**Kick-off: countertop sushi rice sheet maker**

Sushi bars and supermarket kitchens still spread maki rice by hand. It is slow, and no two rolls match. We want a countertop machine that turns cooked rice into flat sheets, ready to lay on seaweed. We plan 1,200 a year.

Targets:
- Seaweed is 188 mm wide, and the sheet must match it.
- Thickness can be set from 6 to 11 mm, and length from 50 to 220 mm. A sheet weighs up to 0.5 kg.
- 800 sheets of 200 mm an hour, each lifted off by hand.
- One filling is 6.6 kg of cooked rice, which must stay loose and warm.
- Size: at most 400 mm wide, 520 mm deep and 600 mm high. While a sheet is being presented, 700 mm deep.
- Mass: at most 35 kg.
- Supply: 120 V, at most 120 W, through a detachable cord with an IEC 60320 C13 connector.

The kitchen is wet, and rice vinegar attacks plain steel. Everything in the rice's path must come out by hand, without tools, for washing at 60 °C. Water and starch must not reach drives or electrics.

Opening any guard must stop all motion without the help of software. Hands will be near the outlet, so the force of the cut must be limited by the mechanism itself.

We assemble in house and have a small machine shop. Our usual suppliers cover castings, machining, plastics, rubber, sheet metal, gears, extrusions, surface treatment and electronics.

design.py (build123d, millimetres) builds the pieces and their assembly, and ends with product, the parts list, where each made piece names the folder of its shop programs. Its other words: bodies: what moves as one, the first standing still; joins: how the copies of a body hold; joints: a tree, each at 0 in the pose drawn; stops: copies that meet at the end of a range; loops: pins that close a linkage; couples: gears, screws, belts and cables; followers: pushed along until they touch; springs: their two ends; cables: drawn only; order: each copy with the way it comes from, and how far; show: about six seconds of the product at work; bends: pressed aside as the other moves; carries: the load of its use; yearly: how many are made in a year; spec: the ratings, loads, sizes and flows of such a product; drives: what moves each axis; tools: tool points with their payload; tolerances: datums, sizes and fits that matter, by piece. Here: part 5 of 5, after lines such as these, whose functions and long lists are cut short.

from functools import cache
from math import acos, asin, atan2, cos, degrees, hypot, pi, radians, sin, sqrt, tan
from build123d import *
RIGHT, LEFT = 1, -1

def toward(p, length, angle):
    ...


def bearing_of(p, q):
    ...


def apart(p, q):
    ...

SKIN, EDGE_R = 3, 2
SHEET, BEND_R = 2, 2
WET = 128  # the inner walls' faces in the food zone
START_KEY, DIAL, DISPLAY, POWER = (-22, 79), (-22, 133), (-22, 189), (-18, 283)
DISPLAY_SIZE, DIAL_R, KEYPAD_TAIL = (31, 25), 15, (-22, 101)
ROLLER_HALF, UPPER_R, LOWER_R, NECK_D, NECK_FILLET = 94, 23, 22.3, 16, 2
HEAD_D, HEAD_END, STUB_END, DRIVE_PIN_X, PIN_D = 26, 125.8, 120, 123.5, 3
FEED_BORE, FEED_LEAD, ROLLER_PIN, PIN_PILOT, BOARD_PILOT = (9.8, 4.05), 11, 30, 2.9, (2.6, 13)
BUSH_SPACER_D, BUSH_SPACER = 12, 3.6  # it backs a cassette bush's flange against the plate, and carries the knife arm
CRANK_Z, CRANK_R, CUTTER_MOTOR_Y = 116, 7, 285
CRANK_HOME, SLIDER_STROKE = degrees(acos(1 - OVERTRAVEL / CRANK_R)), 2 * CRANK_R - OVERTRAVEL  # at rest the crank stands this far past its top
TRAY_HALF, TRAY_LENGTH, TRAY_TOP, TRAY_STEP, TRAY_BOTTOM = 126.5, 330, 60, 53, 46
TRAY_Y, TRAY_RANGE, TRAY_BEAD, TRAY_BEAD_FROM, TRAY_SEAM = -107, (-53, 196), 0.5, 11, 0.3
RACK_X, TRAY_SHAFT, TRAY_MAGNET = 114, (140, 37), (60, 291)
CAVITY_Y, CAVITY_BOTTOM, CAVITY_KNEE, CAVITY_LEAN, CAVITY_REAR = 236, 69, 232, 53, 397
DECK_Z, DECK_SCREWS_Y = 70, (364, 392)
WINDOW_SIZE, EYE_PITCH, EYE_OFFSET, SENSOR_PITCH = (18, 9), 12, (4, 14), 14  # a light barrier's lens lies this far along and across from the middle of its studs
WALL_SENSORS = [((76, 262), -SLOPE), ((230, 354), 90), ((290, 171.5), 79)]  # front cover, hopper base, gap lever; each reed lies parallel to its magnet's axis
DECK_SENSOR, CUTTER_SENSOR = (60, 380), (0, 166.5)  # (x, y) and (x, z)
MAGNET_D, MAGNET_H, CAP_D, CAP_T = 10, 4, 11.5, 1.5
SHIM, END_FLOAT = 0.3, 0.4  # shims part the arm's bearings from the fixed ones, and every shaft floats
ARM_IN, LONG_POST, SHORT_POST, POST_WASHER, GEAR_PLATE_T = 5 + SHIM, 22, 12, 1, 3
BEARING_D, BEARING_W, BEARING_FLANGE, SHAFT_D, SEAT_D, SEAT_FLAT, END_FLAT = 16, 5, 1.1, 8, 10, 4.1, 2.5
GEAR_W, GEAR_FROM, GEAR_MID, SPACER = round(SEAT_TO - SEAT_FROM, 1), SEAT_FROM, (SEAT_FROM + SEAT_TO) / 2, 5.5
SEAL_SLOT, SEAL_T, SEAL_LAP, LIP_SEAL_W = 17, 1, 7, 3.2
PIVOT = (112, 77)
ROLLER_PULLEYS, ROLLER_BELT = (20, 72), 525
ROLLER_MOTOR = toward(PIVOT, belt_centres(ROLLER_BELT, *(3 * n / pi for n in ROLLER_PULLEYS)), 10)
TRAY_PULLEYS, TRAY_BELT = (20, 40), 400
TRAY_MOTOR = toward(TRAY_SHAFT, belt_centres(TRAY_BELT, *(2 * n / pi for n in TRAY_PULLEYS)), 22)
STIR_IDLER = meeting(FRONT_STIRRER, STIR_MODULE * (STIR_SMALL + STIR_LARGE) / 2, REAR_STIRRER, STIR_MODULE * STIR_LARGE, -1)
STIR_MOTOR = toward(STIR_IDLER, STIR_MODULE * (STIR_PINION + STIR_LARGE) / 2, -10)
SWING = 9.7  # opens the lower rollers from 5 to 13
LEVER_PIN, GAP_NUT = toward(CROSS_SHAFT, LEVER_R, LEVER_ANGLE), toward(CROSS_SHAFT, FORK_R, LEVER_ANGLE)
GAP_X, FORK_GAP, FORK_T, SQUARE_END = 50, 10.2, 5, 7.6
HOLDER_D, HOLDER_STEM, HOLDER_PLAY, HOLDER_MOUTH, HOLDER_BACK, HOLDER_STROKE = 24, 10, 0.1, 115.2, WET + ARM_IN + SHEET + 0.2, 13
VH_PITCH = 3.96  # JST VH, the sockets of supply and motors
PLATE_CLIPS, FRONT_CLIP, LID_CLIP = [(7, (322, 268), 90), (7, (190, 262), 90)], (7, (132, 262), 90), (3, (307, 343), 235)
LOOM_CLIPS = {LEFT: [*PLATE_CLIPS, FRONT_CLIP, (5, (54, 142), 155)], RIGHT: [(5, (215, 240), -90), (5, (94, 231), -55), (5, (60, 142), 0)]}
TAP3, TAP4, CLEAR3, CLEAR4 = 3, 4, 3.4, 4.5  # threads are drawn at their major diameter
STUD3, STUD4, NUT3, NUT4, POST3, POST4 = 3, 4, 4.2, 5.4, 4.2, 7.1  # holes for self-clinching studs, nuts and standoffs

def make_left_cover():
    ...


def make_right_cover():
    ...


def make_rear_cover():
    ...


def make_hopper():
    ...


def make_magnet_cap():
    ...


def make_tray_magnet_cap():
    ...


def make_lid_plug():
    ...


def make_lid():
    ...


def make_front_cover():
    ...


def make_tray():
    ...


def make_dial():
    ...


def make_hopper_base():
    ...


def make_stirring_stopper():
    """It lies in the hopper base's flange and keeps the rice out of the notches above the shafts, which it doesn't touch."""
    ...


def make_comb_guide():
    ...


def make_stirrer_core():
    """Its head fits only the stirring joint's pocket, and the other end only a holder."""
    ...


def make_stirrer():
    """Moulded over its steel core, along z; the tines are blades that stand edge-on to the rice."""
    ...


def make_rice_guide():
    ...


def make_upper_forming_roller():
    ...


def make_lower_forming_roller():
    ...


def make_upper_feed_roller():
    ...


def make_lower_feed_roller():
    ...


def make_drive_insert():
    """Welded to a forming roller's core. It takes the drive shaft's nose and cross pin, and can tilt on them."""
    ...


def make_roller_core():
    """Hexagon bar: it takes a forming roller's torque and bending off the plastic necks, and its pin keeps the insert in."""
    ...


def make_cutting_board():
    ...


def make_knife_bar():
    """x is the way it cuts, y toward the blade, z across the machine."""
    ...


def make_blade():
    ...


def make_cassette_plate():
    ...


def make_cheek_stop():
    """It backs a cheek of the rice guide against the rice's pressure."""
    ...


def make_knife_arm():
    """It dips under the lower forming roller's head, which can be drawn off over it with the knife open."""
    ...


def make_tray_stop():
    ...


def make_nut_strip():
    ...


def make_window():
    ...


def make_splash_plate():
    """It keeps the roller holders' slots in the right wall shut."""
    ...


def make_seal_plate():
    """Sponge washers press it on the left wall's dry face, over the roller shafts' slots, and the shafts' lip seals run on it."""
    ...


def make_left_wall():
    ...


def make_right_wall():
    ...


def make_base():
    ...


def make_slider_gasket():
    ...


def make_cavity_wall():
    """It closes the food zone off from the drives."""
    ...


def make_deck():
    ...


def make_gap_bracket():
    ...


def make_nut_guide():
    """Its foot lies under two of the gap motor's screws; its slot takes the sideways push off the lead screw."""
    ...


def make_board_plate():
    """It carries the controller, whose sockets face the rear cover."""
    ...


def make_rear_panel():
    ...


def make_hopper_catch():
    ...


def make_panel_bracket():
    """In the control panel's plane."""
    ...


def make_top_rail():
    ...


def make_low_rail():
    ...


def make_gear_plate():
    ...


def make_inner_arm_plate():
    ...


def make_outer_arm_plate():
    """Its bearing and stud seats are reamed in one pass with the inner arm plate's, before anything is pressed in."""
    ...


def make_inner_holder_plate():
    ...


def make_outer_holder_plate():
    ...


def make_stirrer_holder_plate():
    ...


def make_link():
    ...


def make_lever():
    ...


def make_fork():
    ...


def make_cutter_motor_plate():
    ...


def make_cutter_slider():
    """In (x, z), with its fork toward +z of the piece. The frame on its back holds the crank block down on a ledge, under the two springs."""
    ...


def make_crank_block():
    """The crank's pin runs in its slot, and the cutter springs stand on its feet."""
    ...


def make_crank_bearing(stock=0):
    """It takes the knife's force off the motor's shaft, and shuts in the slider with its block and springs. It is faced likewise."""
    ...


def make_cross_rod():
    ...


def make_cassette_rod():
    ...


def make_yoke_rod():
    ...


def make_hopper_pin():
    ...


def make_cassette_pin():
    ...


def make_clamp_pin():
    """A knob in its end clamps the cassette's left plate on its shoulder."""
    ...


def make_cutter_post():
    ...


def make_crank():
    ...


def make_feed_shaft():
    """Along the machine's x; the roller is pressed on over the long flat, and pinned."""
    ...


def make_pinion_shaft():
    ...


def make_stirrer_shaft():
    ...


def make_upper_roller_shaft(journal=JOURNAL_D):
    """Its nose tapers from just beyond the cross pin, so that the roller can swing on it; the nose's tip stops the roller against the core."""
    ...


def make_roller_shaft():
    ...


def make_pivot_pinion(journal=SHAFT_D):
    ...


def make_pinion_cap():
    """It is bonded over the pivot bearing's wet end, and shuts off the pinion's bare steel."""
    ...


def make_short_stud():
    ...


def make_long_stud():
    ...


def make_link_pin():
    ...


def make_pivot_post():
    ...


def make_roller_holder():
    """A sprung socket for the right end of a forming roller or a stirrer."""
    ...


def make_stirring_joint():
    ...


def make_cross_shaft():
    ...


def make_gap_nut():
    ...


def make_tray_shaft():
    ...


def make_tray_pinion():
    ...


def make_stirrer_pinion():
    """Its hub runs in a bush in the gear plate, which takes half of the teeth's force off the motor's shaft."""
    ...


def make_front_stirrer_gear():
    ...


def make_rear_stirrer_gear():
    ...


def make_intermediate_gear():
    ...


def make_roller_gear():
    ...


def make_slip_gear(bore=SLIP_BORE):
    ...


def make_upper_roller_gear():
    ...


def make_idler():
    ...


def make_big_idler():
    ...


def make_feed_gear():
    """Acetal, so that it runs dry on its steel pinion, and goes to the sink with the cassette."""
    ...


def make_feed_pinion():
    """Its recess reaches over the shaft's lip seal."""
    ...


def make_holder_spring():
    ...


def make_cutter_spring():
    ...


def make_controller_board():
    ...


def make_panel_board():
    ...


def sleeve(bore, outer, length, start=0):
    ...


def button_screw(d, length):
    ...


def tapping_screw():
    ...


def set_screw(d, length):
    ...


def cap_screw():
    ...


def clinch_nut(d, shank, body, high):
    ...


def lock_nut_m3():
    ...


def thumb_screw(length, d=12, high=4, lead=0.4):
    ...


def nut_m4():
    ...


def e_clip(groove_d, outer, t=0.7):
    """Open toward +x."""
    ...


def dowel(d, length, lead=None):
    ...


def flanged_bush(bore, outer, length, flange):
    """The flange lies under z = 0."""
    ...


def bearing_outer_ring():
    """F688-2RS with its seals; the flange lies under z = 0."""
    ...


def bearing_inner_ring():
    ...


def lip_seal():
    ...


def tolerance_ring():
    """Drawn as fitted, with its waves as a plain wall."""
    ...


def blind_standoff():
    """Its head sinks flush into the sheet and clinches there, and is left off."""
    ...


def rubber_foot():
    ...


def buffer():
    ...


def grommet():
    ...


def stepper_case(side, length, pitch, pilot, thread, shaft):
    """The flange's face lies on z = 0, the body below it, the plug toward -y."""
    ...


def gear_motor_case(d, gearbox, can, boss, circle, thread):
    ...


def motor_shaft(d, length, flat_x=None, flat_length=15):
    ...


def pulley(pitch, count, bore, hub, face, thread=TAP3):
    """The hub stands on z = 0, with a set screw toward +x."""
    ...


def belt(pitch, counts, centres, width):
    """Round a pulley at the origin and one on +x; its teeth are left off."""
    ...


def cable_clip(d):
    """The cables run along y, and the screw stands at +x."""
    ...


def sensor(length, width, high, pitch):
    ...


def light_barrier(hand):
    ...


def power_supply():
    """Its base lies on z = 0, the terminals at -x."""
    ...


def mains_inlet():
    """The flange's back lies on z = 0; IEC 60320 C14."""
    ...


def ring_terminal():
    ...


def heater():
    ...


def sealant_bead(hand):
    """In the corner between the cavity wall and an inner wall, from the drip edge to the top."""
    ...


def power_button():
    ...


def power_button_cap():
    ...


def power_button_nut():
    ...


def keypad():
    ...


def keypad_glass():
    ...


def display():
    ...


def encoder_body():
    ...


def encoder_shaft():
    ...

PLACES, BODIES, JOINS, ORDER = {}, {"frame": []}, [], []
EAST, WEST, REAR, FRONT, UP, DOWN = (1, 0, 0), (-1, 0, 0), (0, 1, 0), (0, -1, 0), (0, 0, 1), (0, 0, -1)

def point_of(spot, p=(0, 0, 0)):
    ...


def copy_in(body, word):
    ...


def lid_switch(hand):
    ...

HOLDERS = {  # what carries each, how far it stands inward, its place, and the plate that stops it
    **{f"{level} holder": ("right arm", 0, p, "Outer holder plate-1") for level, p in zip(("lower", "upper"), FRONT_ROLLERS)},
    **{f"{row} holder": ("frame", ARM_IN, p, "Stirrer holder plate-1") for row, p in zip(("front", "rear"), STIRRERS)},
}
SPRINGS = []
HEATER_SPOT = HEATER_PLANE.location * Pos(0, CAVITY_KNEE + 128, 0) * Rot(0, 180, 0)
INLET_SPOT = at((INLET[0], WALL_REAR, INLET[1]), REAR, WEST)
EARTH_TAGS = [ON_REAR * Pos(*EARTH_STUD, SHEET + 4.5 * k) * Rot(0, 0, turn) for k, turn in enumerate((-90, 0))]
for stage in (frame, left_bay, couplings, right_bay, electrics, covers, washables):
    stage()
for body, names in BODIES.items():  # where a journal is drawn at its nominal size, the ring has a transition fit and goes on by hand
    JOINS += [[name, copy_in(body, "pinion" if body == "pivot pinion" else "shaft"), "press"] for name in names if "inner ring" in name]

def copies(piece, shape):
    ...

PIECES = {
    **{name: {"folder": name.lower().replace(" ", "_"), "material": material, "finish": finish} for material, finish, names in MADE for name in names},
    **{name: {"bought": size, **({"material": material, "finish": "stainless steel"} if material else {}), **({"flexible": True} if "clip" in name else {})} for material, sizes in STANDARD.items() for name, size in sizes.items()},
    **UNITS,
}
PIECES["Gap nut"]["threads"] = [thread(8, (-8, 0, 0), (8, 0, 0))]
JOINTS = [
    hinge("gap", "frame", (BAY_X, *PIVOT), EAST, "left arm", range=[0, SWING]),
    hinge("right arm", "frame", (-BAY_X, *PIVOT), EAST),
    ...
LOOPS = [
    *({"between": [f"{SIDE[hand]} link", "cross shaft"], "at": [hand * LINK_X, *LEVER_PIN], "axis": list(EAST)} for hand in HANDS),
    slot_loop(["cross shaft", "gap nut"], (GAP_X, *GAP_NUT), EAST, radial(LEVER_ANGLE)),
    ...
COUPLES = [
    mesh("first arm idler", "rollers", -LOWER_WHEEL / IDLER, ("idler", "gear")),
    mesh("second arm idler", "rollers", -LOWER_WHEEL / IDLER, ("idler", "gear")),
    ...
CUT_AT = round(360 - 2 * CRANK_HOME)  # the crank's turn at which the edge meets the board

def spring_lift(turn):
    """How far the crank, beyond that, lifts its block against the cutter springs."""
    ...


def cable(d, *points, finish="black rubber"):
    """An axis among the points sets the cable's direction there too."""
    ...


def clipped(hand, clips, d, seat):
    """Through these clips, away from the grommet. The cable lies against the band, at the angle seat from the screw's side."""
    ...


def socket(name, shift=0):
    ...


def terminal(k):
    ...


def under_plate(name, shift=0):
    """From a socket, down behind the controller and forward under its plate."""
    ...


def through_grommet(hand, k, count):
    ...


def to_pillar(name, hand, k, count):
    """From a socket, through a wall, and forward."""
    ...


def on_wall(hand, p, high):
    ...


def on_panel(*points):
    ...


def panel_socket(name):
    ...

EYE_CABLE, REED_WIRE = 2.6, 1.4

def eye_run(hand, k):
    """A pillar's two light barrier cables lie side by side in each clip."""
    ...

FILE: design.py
def wiring():
    inlet = lambda x, y: [point_of(INLET_SPOT, (x, y, z)) for z in (-32, -42)]
    tag = lambda k: [point_of(EARTH_TAGS[k], (x, 0, 2.4)) for x in (16, 26)]
    stir = [(-WET + 123 + out, *toward(STIR_MOTOR, way * 14, bearing_of(STIR_IDLER, STIR_MOTOR))) for way in (1, -1) for out in (12, 0)]
    lead = lambda k, shift=0: on_wall(RIGHT, toward(WALL_SENSORS[k][0], shift, WALL_SENSORS[k][1] + 90), 6)
    lid_lead = lambda hand, shift: [point_of(lid_switch(hand), (0, shift, z)) for z in (14, 6)]
    lid_clip = lambda seat: clipped(RIGHT, [LID_CLIP], REED_WIRE, seat)
    gap_plug = (GAP_X - 24.6, 380.5, GAP_NUT[1])
    return [
        cable(2.4, *inlet(7, 14), (-70, 376, 106), *terminal(-3), finish="black plastic"),
        cable(2.4, *inlet(-7, 14), (-60, 378, 115), *terminal(-2), finish="white plastic"),
        cable(2.4, *inlet(0, -15.5), (-108, 380, 100), (-110, 405, 120), *tag(0)[::-1], finish="green plastic"),
        cable(2.4, *tag(1), (-62, 402, 146), (-50, 386, 126), *terminal(-1), finish="green plastic"),
        cable(2.6, *under_plate("supply", VH_PITCH)[:3], (36, 415, 185), (0, 402, 183), (-25, 386, 178), (-33, 380, 165), *terminal(3), finish="red plastic"),
        cable(2.6, *under_plate("supply", -VH_PITCH)[:3], (40, 418, 182), (0, 407, 179), (-30, 388, 181), (-40, 376, 160), *terminal(1), finish="black plastic"),
        cable(4.5, *under_plate("roller motor"), (-79, 374, 165), (-79, 368, 135), (-78.5, 350, 113), (-78.5, ROLLER_MOTOR[0] + 31.7, ROLLER_MOTOR[1])),
        cable(4.5, *under_plate("tray motor"), (82, 374, 165), (84.5, 364, 128), (84.5, 342, 104), (84.5, TRAY_MOTOR[0] + 24.6, TRAY_MOTOR[1])),
        cable(4.5, *under_plate("gap motor"), (-34, 374, 188), (0, 377, 197), gap_plug),
        *(cable(2, *under_plate("cutter motor", -x / 6), (x / 2 + 10, 385, 172), (x, 390, 135), (x, 388, CRANK_Z + 3), (x, CUTTER_MOTOR_Y + 96, CRANK_Z), finish=colour) for x, colour in ((12, "red plastic"), (-12, "black plastic"))),
        cable(2.2, *under_plate("stirrer motor", 2), (-8, 368, 196), (8, 354, 230), (14, 330, 232), *stir[:2], finish="red plastic"),
        cable(2.2, *under_plate("stirrer motor", -2), (-2, 370, 196), (14, 356, 234), (20, 304, 236), *stir[2:], finish="black plastic"),
        cable(4.5, *socket("heater"), (36, 423, 326), (20, 411, 338), (6, 394, 338), (-4, 384, 333), (-12, 381, 322), (-20, 374, 306), (-34, 368, 290), *(point_of(HEATER_SPOT, (45, 7.5, z)) for z in (24, 9))),
        cable(2.6, *under_plate("knife home"), (-14, 362, 168), (-8, 335, 163), (0, 280, 167), (CUTTER_SENSOR[0], CAVITY_Y + SHEET + 6, CUTTER_SENSOR[1])),
        cable(2.6, *socket("tray home"), (102, 421, 214), (110, 410, 186), (108, 386, 180), (98, 380, 150), (64, 380, 105), (*DECK_SENSOR, DECK_Z + SHEET + 6)),
        cable(REED_WIRE, *to_pillar("lid", RIGHT, 2.3, 6), (159, 362, 296), *lid_clip(180), (156, 270, 370), (160, 190, 388), *lid_lead(RIGHT, -2)),
        cable(REED_WIRE, *to_pillar("lid", LEFT, 0.5, 4), (-160, 378, 320), (-161, 352, 382), *lid_lead(LEFT, 2)),
        cable(REED_WIRE, *lid_lead(RIGHT, 2)[::-1], (163, 190, 384), (159, 270, 368), *(q.reverse() for q in lid_clip(60)[::-1]), (162, 362, 294), (158, 392, 247), *through_grommet(RIGHT, 1.7, 6)[::-1], (100, 424, 250), (0, 425, 252), (-100, 424, 246), *through_grommet(LEFT, 2.5, 4), (-158, 388, 243), (-164, 374, 320), (-164, 348, 380), *lid_lead(LEFT, -2)),
        cable(2.6, *to_pillar("gap home", RIGHT, 4, 6), (154, 360, 220), (152, 310, 180), *lead(2)),
        cable(EYE_CABLE, *to_pillar("hand eye", RIGHT, 5, 6), *eye_run(RIGHT, 0)),
        cable(EYE_CABLE, *to_pillar("sheet eye", RIGHT, 0, 6), *eye_run(RIGHT, 1)),
        cable(REED_WIRE, *to_pillar("interlock", RIGHT, 3, 6), (154, 355, 250), *clipped(RIGHT, LOOM_CLIPS[RIGHT][:1], REED_WIRE, 180), (148, 110, 258), *lead(0, -2)),
        cable(REED_WIRE, *lead(0, 2)[::-1], (150, 130, 295), (150, 205, 345), *lead(1, 2)),
        cable(REED_WIRE, *to_pillar("interlock", RIGHT, 1, 6), (154, 362, 292), *lid_clip(-60), (148, 270, 359), *lead(1, -2)),
        cable(EYE_CABLE, *to_pillar("hand beam", LEFT, 3, 4), *eye_run(LEFT, 0)),
        cable(EYE_CABLE, *to_pillar("sheet beam", LEFT, 0, 4), *eye_run(LEFT, 1)),
        cable(3.6, *to_pillar("panel", LEFT, 1, 4), (-159, 360, 254), *clipped(LEFT, LOOM_CLIPS[LEFT][:3], 3.6, 50), Axis((-156, 94, 270), FRONT), *on_panel((-24, 195, -15)), *panel_socket("link")[::-1]),
        # Button, display and keypad are plugged in while the left cover is held beside the machine, so each of their leads has a loop to spare.
        cable(3, *to_pillar("power button", LEFT, 2, 4), (-156, 360, 254), *clipped(LEFT, LOOM_CLIPS[LEFT][:3], 3, -65), (-150, 111, 260), (-149, 110, 280), (-155, 134, 300), (-152, 141, 320), *on_panel((*POWER, -46), (*POWER, -30))),
        cable(1.6, *panel_socket("display"), *on_panel((-32, 168, -13), (-34, 215, -12), (-30, 252, -12), (-20, 260, -12), (-10, 250, -12), (-9, 200, -16), (-14, 180, -18), (DISPLAY[0], DISPLAY[1] - 12, -13), (DISPLAY[0], DISPLAY[1] - 12, -SKIN - 4.2))),
        cable(0.4, *panel_socket("keypad"), *on_panel((-24, 106, -14), (-23, 28, -16), (-22, 23, -12), (-22, 28, -8), (-22, 94, -9), (*KEYPAD_TAIL, -5), (*KEYPAD_TAIL, 0))),
    ]


if __name__ == "__main__":
    assembly = Compound(children=[
        *copies("Left wall", make_left_wall()),  # Left wall
        *copies("Window", make_window()),  # Window
        *copies("Top rail", make_top_rail()),  # Top rail
        *copies("Low rail", make_low_rail()),  # Low rail
        *copies("Hopper pin", make_hopper_pin()),  # Hopper pin
        *copies("Cassette pin", make_cassette_pin()),  # Cassette pin
        *copies("Clamp pin", make_clamp_pin()),  # Clamp pin
        *copies("Pinion cap", make_pinion_cap()),  # Pinion cap
        *copies("Long stud", make_long_stud()),  # Long stud
        *copies("Base", make_base()),  # Base
        *copies("Cross rod", make_cross_rod()),  # Cross rod
        *copies("Tray shaft", make_tray_shaft()),  # Tray shaft
        *copies("Tray pinion", make_tray_pinion()),  # Tray pinion
        *copies("Cross shaft", make_cross_shaft()),  # Cross shaft
        *copies("Fork", make_fork()),  # Fork
        *copies("Cavity wall", make_cavity_wall()),  # Cavity wall
        *copies("Slider gasket", make_slider_gasket()),  # Slider gasket
        *copies("Cutter slider", make_cutter_slider()),  # Cutter slider
        *copies("Crank block", make_crank_block()),  # Crank block
        *copies("Cutter spring", make_cutter_spring()),  # Cutter spring
        *copies("Crank bearing", make_crank_bearing()),  # Crank bearing
        *copies("Cutter post", make_cutter_post()),  # Cutter post
        *copies("Cutter motor plate", make_cutter_motor_plate()),  # Cutter motor plate
        *copies("Crank", make_crank()),  # Crank
        *copies("Gap bracket", make_gap_bracket()),  # Gap bracket
        *copies("Gap nut", make_gap_nut()),  # Gap nut
        *copies("Nut guide", make_nut_guide()),  # Nut guide
        *copies("Deck", make_deck()),  # Deck
        *copies("Board plate", make_board_plate()),  # Board plate
        *copies("Right wall", make_right_wall()),  # Right wall
        *copies("Pivot post", make_pivot_post()),  # Pivot post
        *copies("Stirrer holder plate", make_stirrer_holder_plate()),  # Stirrer holder plate
        *copies("Inner arm plate", make_inner_arm_plate()),  # Inner arm plate
        *copies("Short stud", make_short_stud()),  # Short stud
        *copies("Link pin", make_link_pin()),  # Link pin
        *copies("Pivot pinion", make_pivot_pinion()),  # Pivot pinion
        *copies("Roller shaft", make_roller_shaft()),  # Roller shaft
        *copies("Upper roller shaft", make_upper_roller_shaft()),  # Upper roller shaft
        *copies("Roller gear", make_roller_gear()),  # Roller gear
        *copies("Slip gear", make_slip_gear()),  # Slip gear
        *copies("Upper roller gear", make_upper_roller_gear()),  # Upper roller gear
        *copies("Idler", make_idler()),  # Idler
        *copies("Lever", make_lever()),  # Lever
        *copies("Link", make_link()),  # Link
        *copies("Pinion shaft", make_pinion_shaft()),  # Pinion shaft
        *copies("Big idler", make_big_idler()),  # Big idler
        *copies("Outer arm plate", make_outer_arm_plate()),  # Outer arm plate
        *copies("Stirrer shaft", make_stirrer_shaft()),  # Stirrer shaft
        *copies("Front stirrer gear", make_front_stirrer_gear()),  # Front stirrer gear
        *copies("Rear stirrer gear", make_rear_stirrer_gear()),  # Rear stirrer gear
        *copies("Intermediate gear", make_intermediate_gear()),  # Intermediate gear
        *copies("Stirrer pinion", make_stirrer_pinion()),  # Stirrer pinion
        *copies("Gear plate", make_gear_plate()),  # Gear plate
        *copies("Feed gear", make_feed_gear()),  # Feed gear
        *copies("Feed pinion", make_feed_pinion()),  # Feed pinion
        *copies("Stirring joint", make_stirring_joint()),  # Stirring joint
        *copies("Seal plate", make_seal_plate()),  # Seal plate
        *copies("Splash plate", make_splash_plate()),  # Splash plate
        *copies("Inner holder plate", make_inner_holder_plate()),  # Inner holder plate
        *copies("Outer holder plate", make_outer_holder_plate()),  # Outer holder plate
        *copies("Holder spring", make_holder_spring()),  # Holder spring
        *copies("Roller holder", make_roller_holder()),  # Roller holder
        *copies("Panel bracket", make_panel_bracket()),  # Panel bracket
        *copies("Panel board", make_panel_board()),  # Panel board
        *copies("Rear panel", make_rear_panel()),  # Rear panel
        *copies("Controller board", make_controller_board()),  # Controller board
        *copies("Left cover", make_left_cover()),  # Left cover
        *copies("Right cover", make_right_cover()),  # Right cover
        *copies("Dial", make_dial()),  # Dial
        *copies("Rear cover", make_rear_cover()),  # Rear cover
        *copies("Hopper catch", make_hopper_catch()),  # Hopper catch
        *copies("Tray", make_tray()),  # Tray
        *copies("Tray magnet cap", make_tray_magnet_cap()),  # Tray magnet cap
        *copies("Nut strip", make_nut_strip()),  # Nut strip
        *copies("Tray stop", make_tray_stop()),  # Tray stop
        *copies("Knife bar", make_knife_bar()),  # Knife bar
        *copies("Blade", make_blade()),  # Blade
        *copies("Cutting board", make_cutting_board()),  # Cutting board
        *copies("Feed shaft", make_feed_shaft()),  # Feed shaft
        *copies("Lower feed roller", make_lower_feed_roller()),  # Lower feed roller
        *copies("Upper feed roller", make_upper_feed_roller()),  # Upper feed roller
        *copies("Yoke rod", make_yoke_rod()),  # Yoke rod
        *copies("Cassette rod", make_cassette_rod()),  # Cassette rod
        *copies("Knife arm", make_knife_arm()),  # Knife arm
        *copies("Cassette plate", make_cassette_plate()),  # Cassette plate
        *copies("Cheek stop", make_cheek_stop()),  # Cheek stop
        *copies("Lower forming roller", make_lower_forming_roller()),  # Lower forming roller
        *copies("Upper forming roller", make_upper_forming_roller()),  # Upper forming roller
        *copies("Drive insert", make_drive_insert()),  # Drive insert
        *copies("Roller core", make_roller_core()),  # Roller core
        *copies("Rice guide", make_rice_guide()),  # Rice guide
        *copies("Hopper base", make_hopper_base()),  # Hopper base
        *copies("Magnet cap", make_magnet_cap()),  # Magnet cap
        *copies("Comb guide", make_comb_guide()),  # Comb guide
        *copies("Stirrer core", make_stirrer_core()),  # Stirrer core
        *copies("Stirrer", make_stirrer()),  # Stirrer
        *copies("Stirring stopper", make_stirring_stopper()),  # Stirring stopper
        *copies("Front cover", make_front_cover()),  # Front cover
        *copies("Hopper", make_hopper()),  # Hopper
        *copies("Lid", make_lid()),  # Lid
        *copies("Lid plug", make_lid_plug()),  # Lid plug
        *copies("Bearing outer ring", bearing_outer_ring()),  # Bearing outer ring
        *copies("Bearing inner ring", bearing_inner_ring()),  # Bearing inner ring
        *copies("Cross shaft bush", flanged_bush(10, 12, 5, 18)),  # Cross shaft bush
        *copies("Grommet", grommet()),  # Grommet
        *copies("Sensor stud", dowel(3, 15)),  # Sensor stud
        *copies("Light sender", light_barrier(LEFT)),  # Light sender
        *copies("Lock nut", lock_nut_m3()),  # Lock nut
        *copies("Screw M3x6", button_screw(3, 6)),  # Screw M3x6
        *copies("Screw M4x10", button_screw(4, 10)),  # Screw M4x10
        *copies("Screw M4x8", button_screw(4, 8)),  # Screw M4x8
        *copies("Clinch nut M4", clinch_nut(4, NUT4, 7.9, 2)),  # Clinch nut M4
        *copies("Foot", rubber_foot()),  # Foot
        *copies("Long standoff", blind_standoff()),  # Long standoff
        *copies("Stirrer motor", gear_motor_case(42, 50, 67, 25, 32, TAP4)),  # Stirrer motor
        *copies("Stirrer motor shaft", motor_shaft(8, 22, 3, 16)),  # Stirrer motor shaft
        *copies("Cap screw M4x8", cap_screw()),  # Cap screw M4x8
        *copies("Set screw M3x4", set_screw(3, 4)),  # Set screw M3x4
        *copies("Heater", heater()),  # Heater
        *copies("Left sealant bead", sealant_bead(LEFT)),  # Left sealant bead
        *copies("Right sealant bead", sealant_bead(RIGHT)),  # Right sealant bead
        *copies("Home sensor", sensor(23, 14, 6, SENSOR_PITCH)),  # Home sensor
        *copies("Magnetic switch", sensor(23, 14, 6, SENSOR_PITCH)),  # Magnetic switch
        *copies("Magnet", dowel(MAGNET_D, MAGNET_H, 0.2)),  # Magnet
        *copies("Cutter motor", gear_motor_case(36, 33, 57, 22, 28, TAP3)),  # Cutter motor
        *copies("Cutter motor shaft", motor_shaft(8, 20, 3)),  # Cutter motor shaft
        *copies("Set screw M4x5", set_screw(4, 5)),  # Set screw M4x5
        *copies("Crank pin", dowel(8, 16)),  # Crank pin
        *copies("Gap motor", stepper_case(42.3, 40, 31, 22, TAP3, 8)),  # Gap motor
        *copies("Gap motor shaft", motor_shaft(8, 100)),  # Gap motor shaft
        *copies("Screw M4x6", button_screw(4, 6)),  # Screw M4x6
        *copies("Light receiver", light_barrier(RIGHT)),  # Light receiver
        *copies("Proximity switch", sensor(23, 14, 6, SENSOR_PITCH)),  # Proximity switch
        *copies("Tray motor", stepper_case(42.3, 48, 31, 22, TAP3, 5)),  # Tray motor
        *copies("Tray motor shaft", motor_shaft(5, 24, 2, 20)),  # Tray motor shaft
        *copies("Short standoff", sleeve(TAP4, POST4, SHORT_POST)),  # Short standoff
        *copies("Idler bush", flanged_bush(10, 12, 9, 18)),  # Idler bush
        *copies("Washer M4", sleeve(4.3, 9, 0.8)),  # Washer M4
        *copies("E-clip 5", e_clip(5, 11)),  # E-clip 5

        *copies("Spacer", sleeve(10.1, 12, SPACER)),  # Spacer
        *copies("Shim ring", sleeve(SHAFT_D + 0.05, 10, SHIM)),  # Shim ring
        *copies("Tolerance ring", tolerance_ring()),  # Tolerance ring
        *copies("Large washer M4", sleeve(4.3, 12, POST_WASHER)),  # Large washer M4
        *copies("Pinion bush", flanged_bush(16, 18, 12, 24)),  # Pinion bush
        *copies("Roller motor", stepper_case(56.4, 76, 47.14, 38.1, TAP4, 8)),  # Roller motor
        *copies("Roller motor shaft", motor_shaft(8, 21, 3.5, 17)),  # Roller motor shaft
        *copies("Roller motor pulley", pulley(3, ROLLER_PULLEYS[0], 8, 16, 10)),  # Roller motor pulley
        *copies("Roller pulley", pulley(3, ROLLER_PULLEYS[1], 8, 18, 10, TAP4)),  # Roller pulley
        *copies("Roller belt", belt(3, ROLLER_PULLEYS, apart(ROLLER_MOTOR, PIVOT), 9)),  # Roller belt
        *copies("Lip seal", lip_seal()),  # Lip seal
        *copies("Sponge washer", sleeve(BEARING_D + 1, 28, ARM_IN - SHEET - SEAL_T)),  # Sponge washer
        *copies("E-clip 6", e_clip(6, 12)),  # E-clip 6
        *copies("E-clip 8", e_clip(8, 16, 1)),  # E-clip 8
        *copies("Joint pin", dowel(3, 30)),  # Joint pin
        *copies("Roller pin", dowel(PIN_D, ROLLER_PIN)),  # Roller pin
        *copies("Drive pin", dowel(3, 16)),  # Drive pin
        *copies("Core pin", dowel(PIN_D, NECK_D)),  # Core pin
        *copies("Pivot bush", flanged_bush(8, 10, 5.5, 15)),  # Pivot bush
        *copies("Tray motor pulley", pulley(2, TRAY_PULLEYS[0], 5, 13, 7)),  # Tray motor pulley
        *copies("Tray pulley", pulley(2, TRAY_PULLEYS[1], 8, 18, 7)),  # Tray pulley
        *copies("Tray belt", belt(2, TRAY_PULLEYS, apart(TRAY_MOTOR, TRAY_SHAFT), 6)),  # Tray belt
        *copies("Board standoff", sleeve(TAP3, POST3, 10)),  # Board standoff
        *copies("Encoder", encoder_body()),  # Encoder
        *copies("Encoder shaft", encoder_shaft()),  # Encoder shaft
        *copies("Clinch nut M3", clinch_nut(3, NUT3, 6.3, 1.5)),  # Clinch nut M3
        *copies("Power supply", power_supply()),  # Power supply
        *copies("Screw M3x4", button_screw(3, 4)),  # Screw M3x4
        *copies("Mains inlet", mains_inlet()),  # Mains inlet
        *copies("Screw M3x8", button_screw(3, 8)),  # Screw M3x8
        *copies("Screw M3x10", button_screw(3, 10)),  # Screw M3x10
        *copies("Earth stud", dowel(4, 12)),  # Earth stud
        *copies("Earth tag", ring_terminal()),  # Earth tag
        *copies("Earth washer", sleeve(4.3, 8, 0.5)),  # Earth washer
        *copies("Earth nut", nut_m4()),  # Earth nut
        *copies("Tray buffer", buffer()),  # Tray buffer
        *copies("Cable clip 3", cable_clip(3)),  # Cable clip 3
        *copies("Cable clip 5", cable_clip(5)),  # Cable clip 5
        *copies("Cable clip 7", cable_clip(7)),  # Cable clip 7
        *copies("Insert", sleeve(TAP4, 5, 6, -6)),  # Insert
        *copies("Keypad", keypad()),  # Keypad
        *copies("Keypad window", keypad_glass()),  # Keypad window
        *copies("Display", display()),  # Display
        *copies("Power button", power_button()),  # Power button
        *copies("Power button cap", power_button_cap()),  # Power button cap
        *copies("Power button nut", power_button_nut()),  # Power button nut
        *copies("Thumb screw", thumb_screw(12)),  # Thumb screw
        *copies("Knife pin", dowel(5, 20)),  # Knife pin
        *copies("Knife sleeve", sleeve(5.1, 7, 6.8)),  # Knife sleeve
        *copies("Knife bush", flanged_bush(5, 7, 5, 11)),  # Knife bush
        *copies("Cassette bush", flanged_bush(8, 10, 7.5, 15)),  # Cassette bush
        *copies("Bush spacer", sleeve(10.05, BUSH_SPACER_D, BUSH_SPACER)),  # Bush spacer
        *copies("Board screw", tapping_screw()),  # Board screw
        *copies("Clamp screw", thumb_screw(8, 20, 10, 1.5)),  # Clamp screw
    ])

product = {
    "name": "Sushi rice sheet robot",
    "yearly": 1200,
    "pieces": PIECES,
    "bodies": BODIES,  # stirrers and forming rollers lie loose in their couplings, but count as one with their drive shafts
    "joins": JOINS,
    "tolerances": {"together": [["Left wall", "Gear plate"], ["Inner arm plate", "Outer arm plate"]]},  # each two stay a pair from the reaming jig on
    "joints": JOINTS,
    "loops": LOOPS,
    "couples": COUPLES,  # as the arm swings, its first idler also rolls round the pivot pinion, which a fixed ratio leaves out
    "stops": [
        {"joint": "tray", "at": TRAY_RANGE[1], "between": ["Tray-1", "Tray buffer-1"]},
        {"joint": "knife", "at": 0, "between": ["Blade-1", "Cutting board-1"]},
        *({"joint": body, "at": end, "between": [copy_in(body, word), stop]} for body, (*_, stop) in HOLDERS.items() for end, word in ((0, "clip"), (HOLDER_STROKE, "holder"))),
    ],
    "springs": SPRINGS,
    "bends": [["Slider gasket-1", "Cutter slider-1"]],
    "followers": [{"joint": "crank block", "between": ["Crank block-1", "Cutter slider-1"], "toward": -1}],
    "drives": [
        {"joint": "stirrers", "by": ["Stirrer motor-1", "Stirrer motor shaft-1"], "rated": 5, "peak": 5.5, "speed": 297},
        {"joint": "rollers", "by": ["Roller motor-1", "Roller motor shaft-1"], "rated": 4, "peak": 7, "speed": 258, "with": "gap"},
        {"joint": "gap", "by": ["Gap motor-1", "Gap motor shaft-1"], "rated": 25, "peak": 38, "speed": 3},
        {"joint": "cutter", "by": ["Cutter motor-1", "Cutter motor shaft-1"], "rated": 1.2, "peak": 1.2, "speed": 900},
        {"joint": "tray", "by": ["Tray motor-1", "Tray motor shaft-1"], "rated": 40, "peak": 80, "speed": 250},
    ],
    "carries": [{"on": ["Hopper-1"], "newtons": 65}, {"on": ["Tray-1"], "newtons": 5}],
    "tools": [{"on": "Tray-1", "at": [0, TRAY_Y + 125, TRAY_TOP], "payload_kg": 0.5}],
    # Mains, 120 V 1.2 A: C14 inlet with switch and 3 A fuse in the live core, to the supply; earth to the stud on the rear panel and on to the supply.
    # 24 V, 6.5 A: from the supply, on the board's only three-way VH plug, through the controller's fuse. 5 V, 0.5 A: from the controller's regulator, for its chip and the panel board.
    # 24 V for motors and heater: through a soft-start MOSFET and a relay in series. Both drop, with no help from the processor, when the stop chain opens.
    # Stop chain, 24 V 50 mA: latching power button, hand beam's receiver, reed switches of front cover and hopper base, the lid's two reed switches, relay coil.
    # The MOSFET comes on only after the relay has closed, so the contact makes no inrush; the relay's break contact shows the processor a weld.
    # Roller (2.8 A), tray (2 A) and gap (1 A) steppers: one chopper driver and one four-core cable each; steps are counted, and no axis has a brake.
    # Stirrer (2.8 A) and cutter (1 A) gear motors: two leads each, from a bridge that limits the current to that.
    # Heater (1.7 A): a MOSFET and a four-core cable with its thermistor; it pauses while the motors run, which keeps the whole within 120 W.
    # Home sensors of tray, knife and gap, and both light receivers: three cores each; light senders: two cores each; reed switches: single cores, in series.
    # Power button with its light: four cores. Panel board, with dial, start key and display: eight cores. The start key also stops a cycle.
    # The controller's sockets face the rear cover, and are plugged before it goes on.
    "cables": wiring(),
    "order": ORDER,
    "show": [
        {"move": {"tray": 190, "cutter": round(180 - CRANK_HOME), "gap": 4, "dial": 72}, "seconds": 1.3},
        {"move": {"tray": 10, "rollers": 460, "stirrers": 540}, "seconds": 2, "steady": True},
        {"move": {"cutter": CUT_AT}, "seconds": 0.3},
        *({"move": {"cutter": turn, "crank block": spring_lift(turn)}, "seconds": 0.05, "steady": True} for turn in (round(CUT_AT + (360 - CUT_AT) * (k + 1) / 8) for k in range(8))),
        {"move": {"tray": TRAY_RANGE[0], "gap": SWING}, "seconds": 1.2},
        {"move": {"tray": 0, "gap": 0}, "seconds": 1},
    ],
    "spec": {
        "size": [358, None, 515], "grams": 30000, "volts": 120, "watts": 120, "hot": {"Heater-1": 80},
        "loads": [{"joint": "stirrers", "newton_metres": 5}, {"joint": "rollers", "newton_metres": 4}, {"joint": "cutter", "newton_metres": 1.2}, {"on": "Lower forming roller-1", "newtons": 150, "way": list(FRONT)}],
    },
}
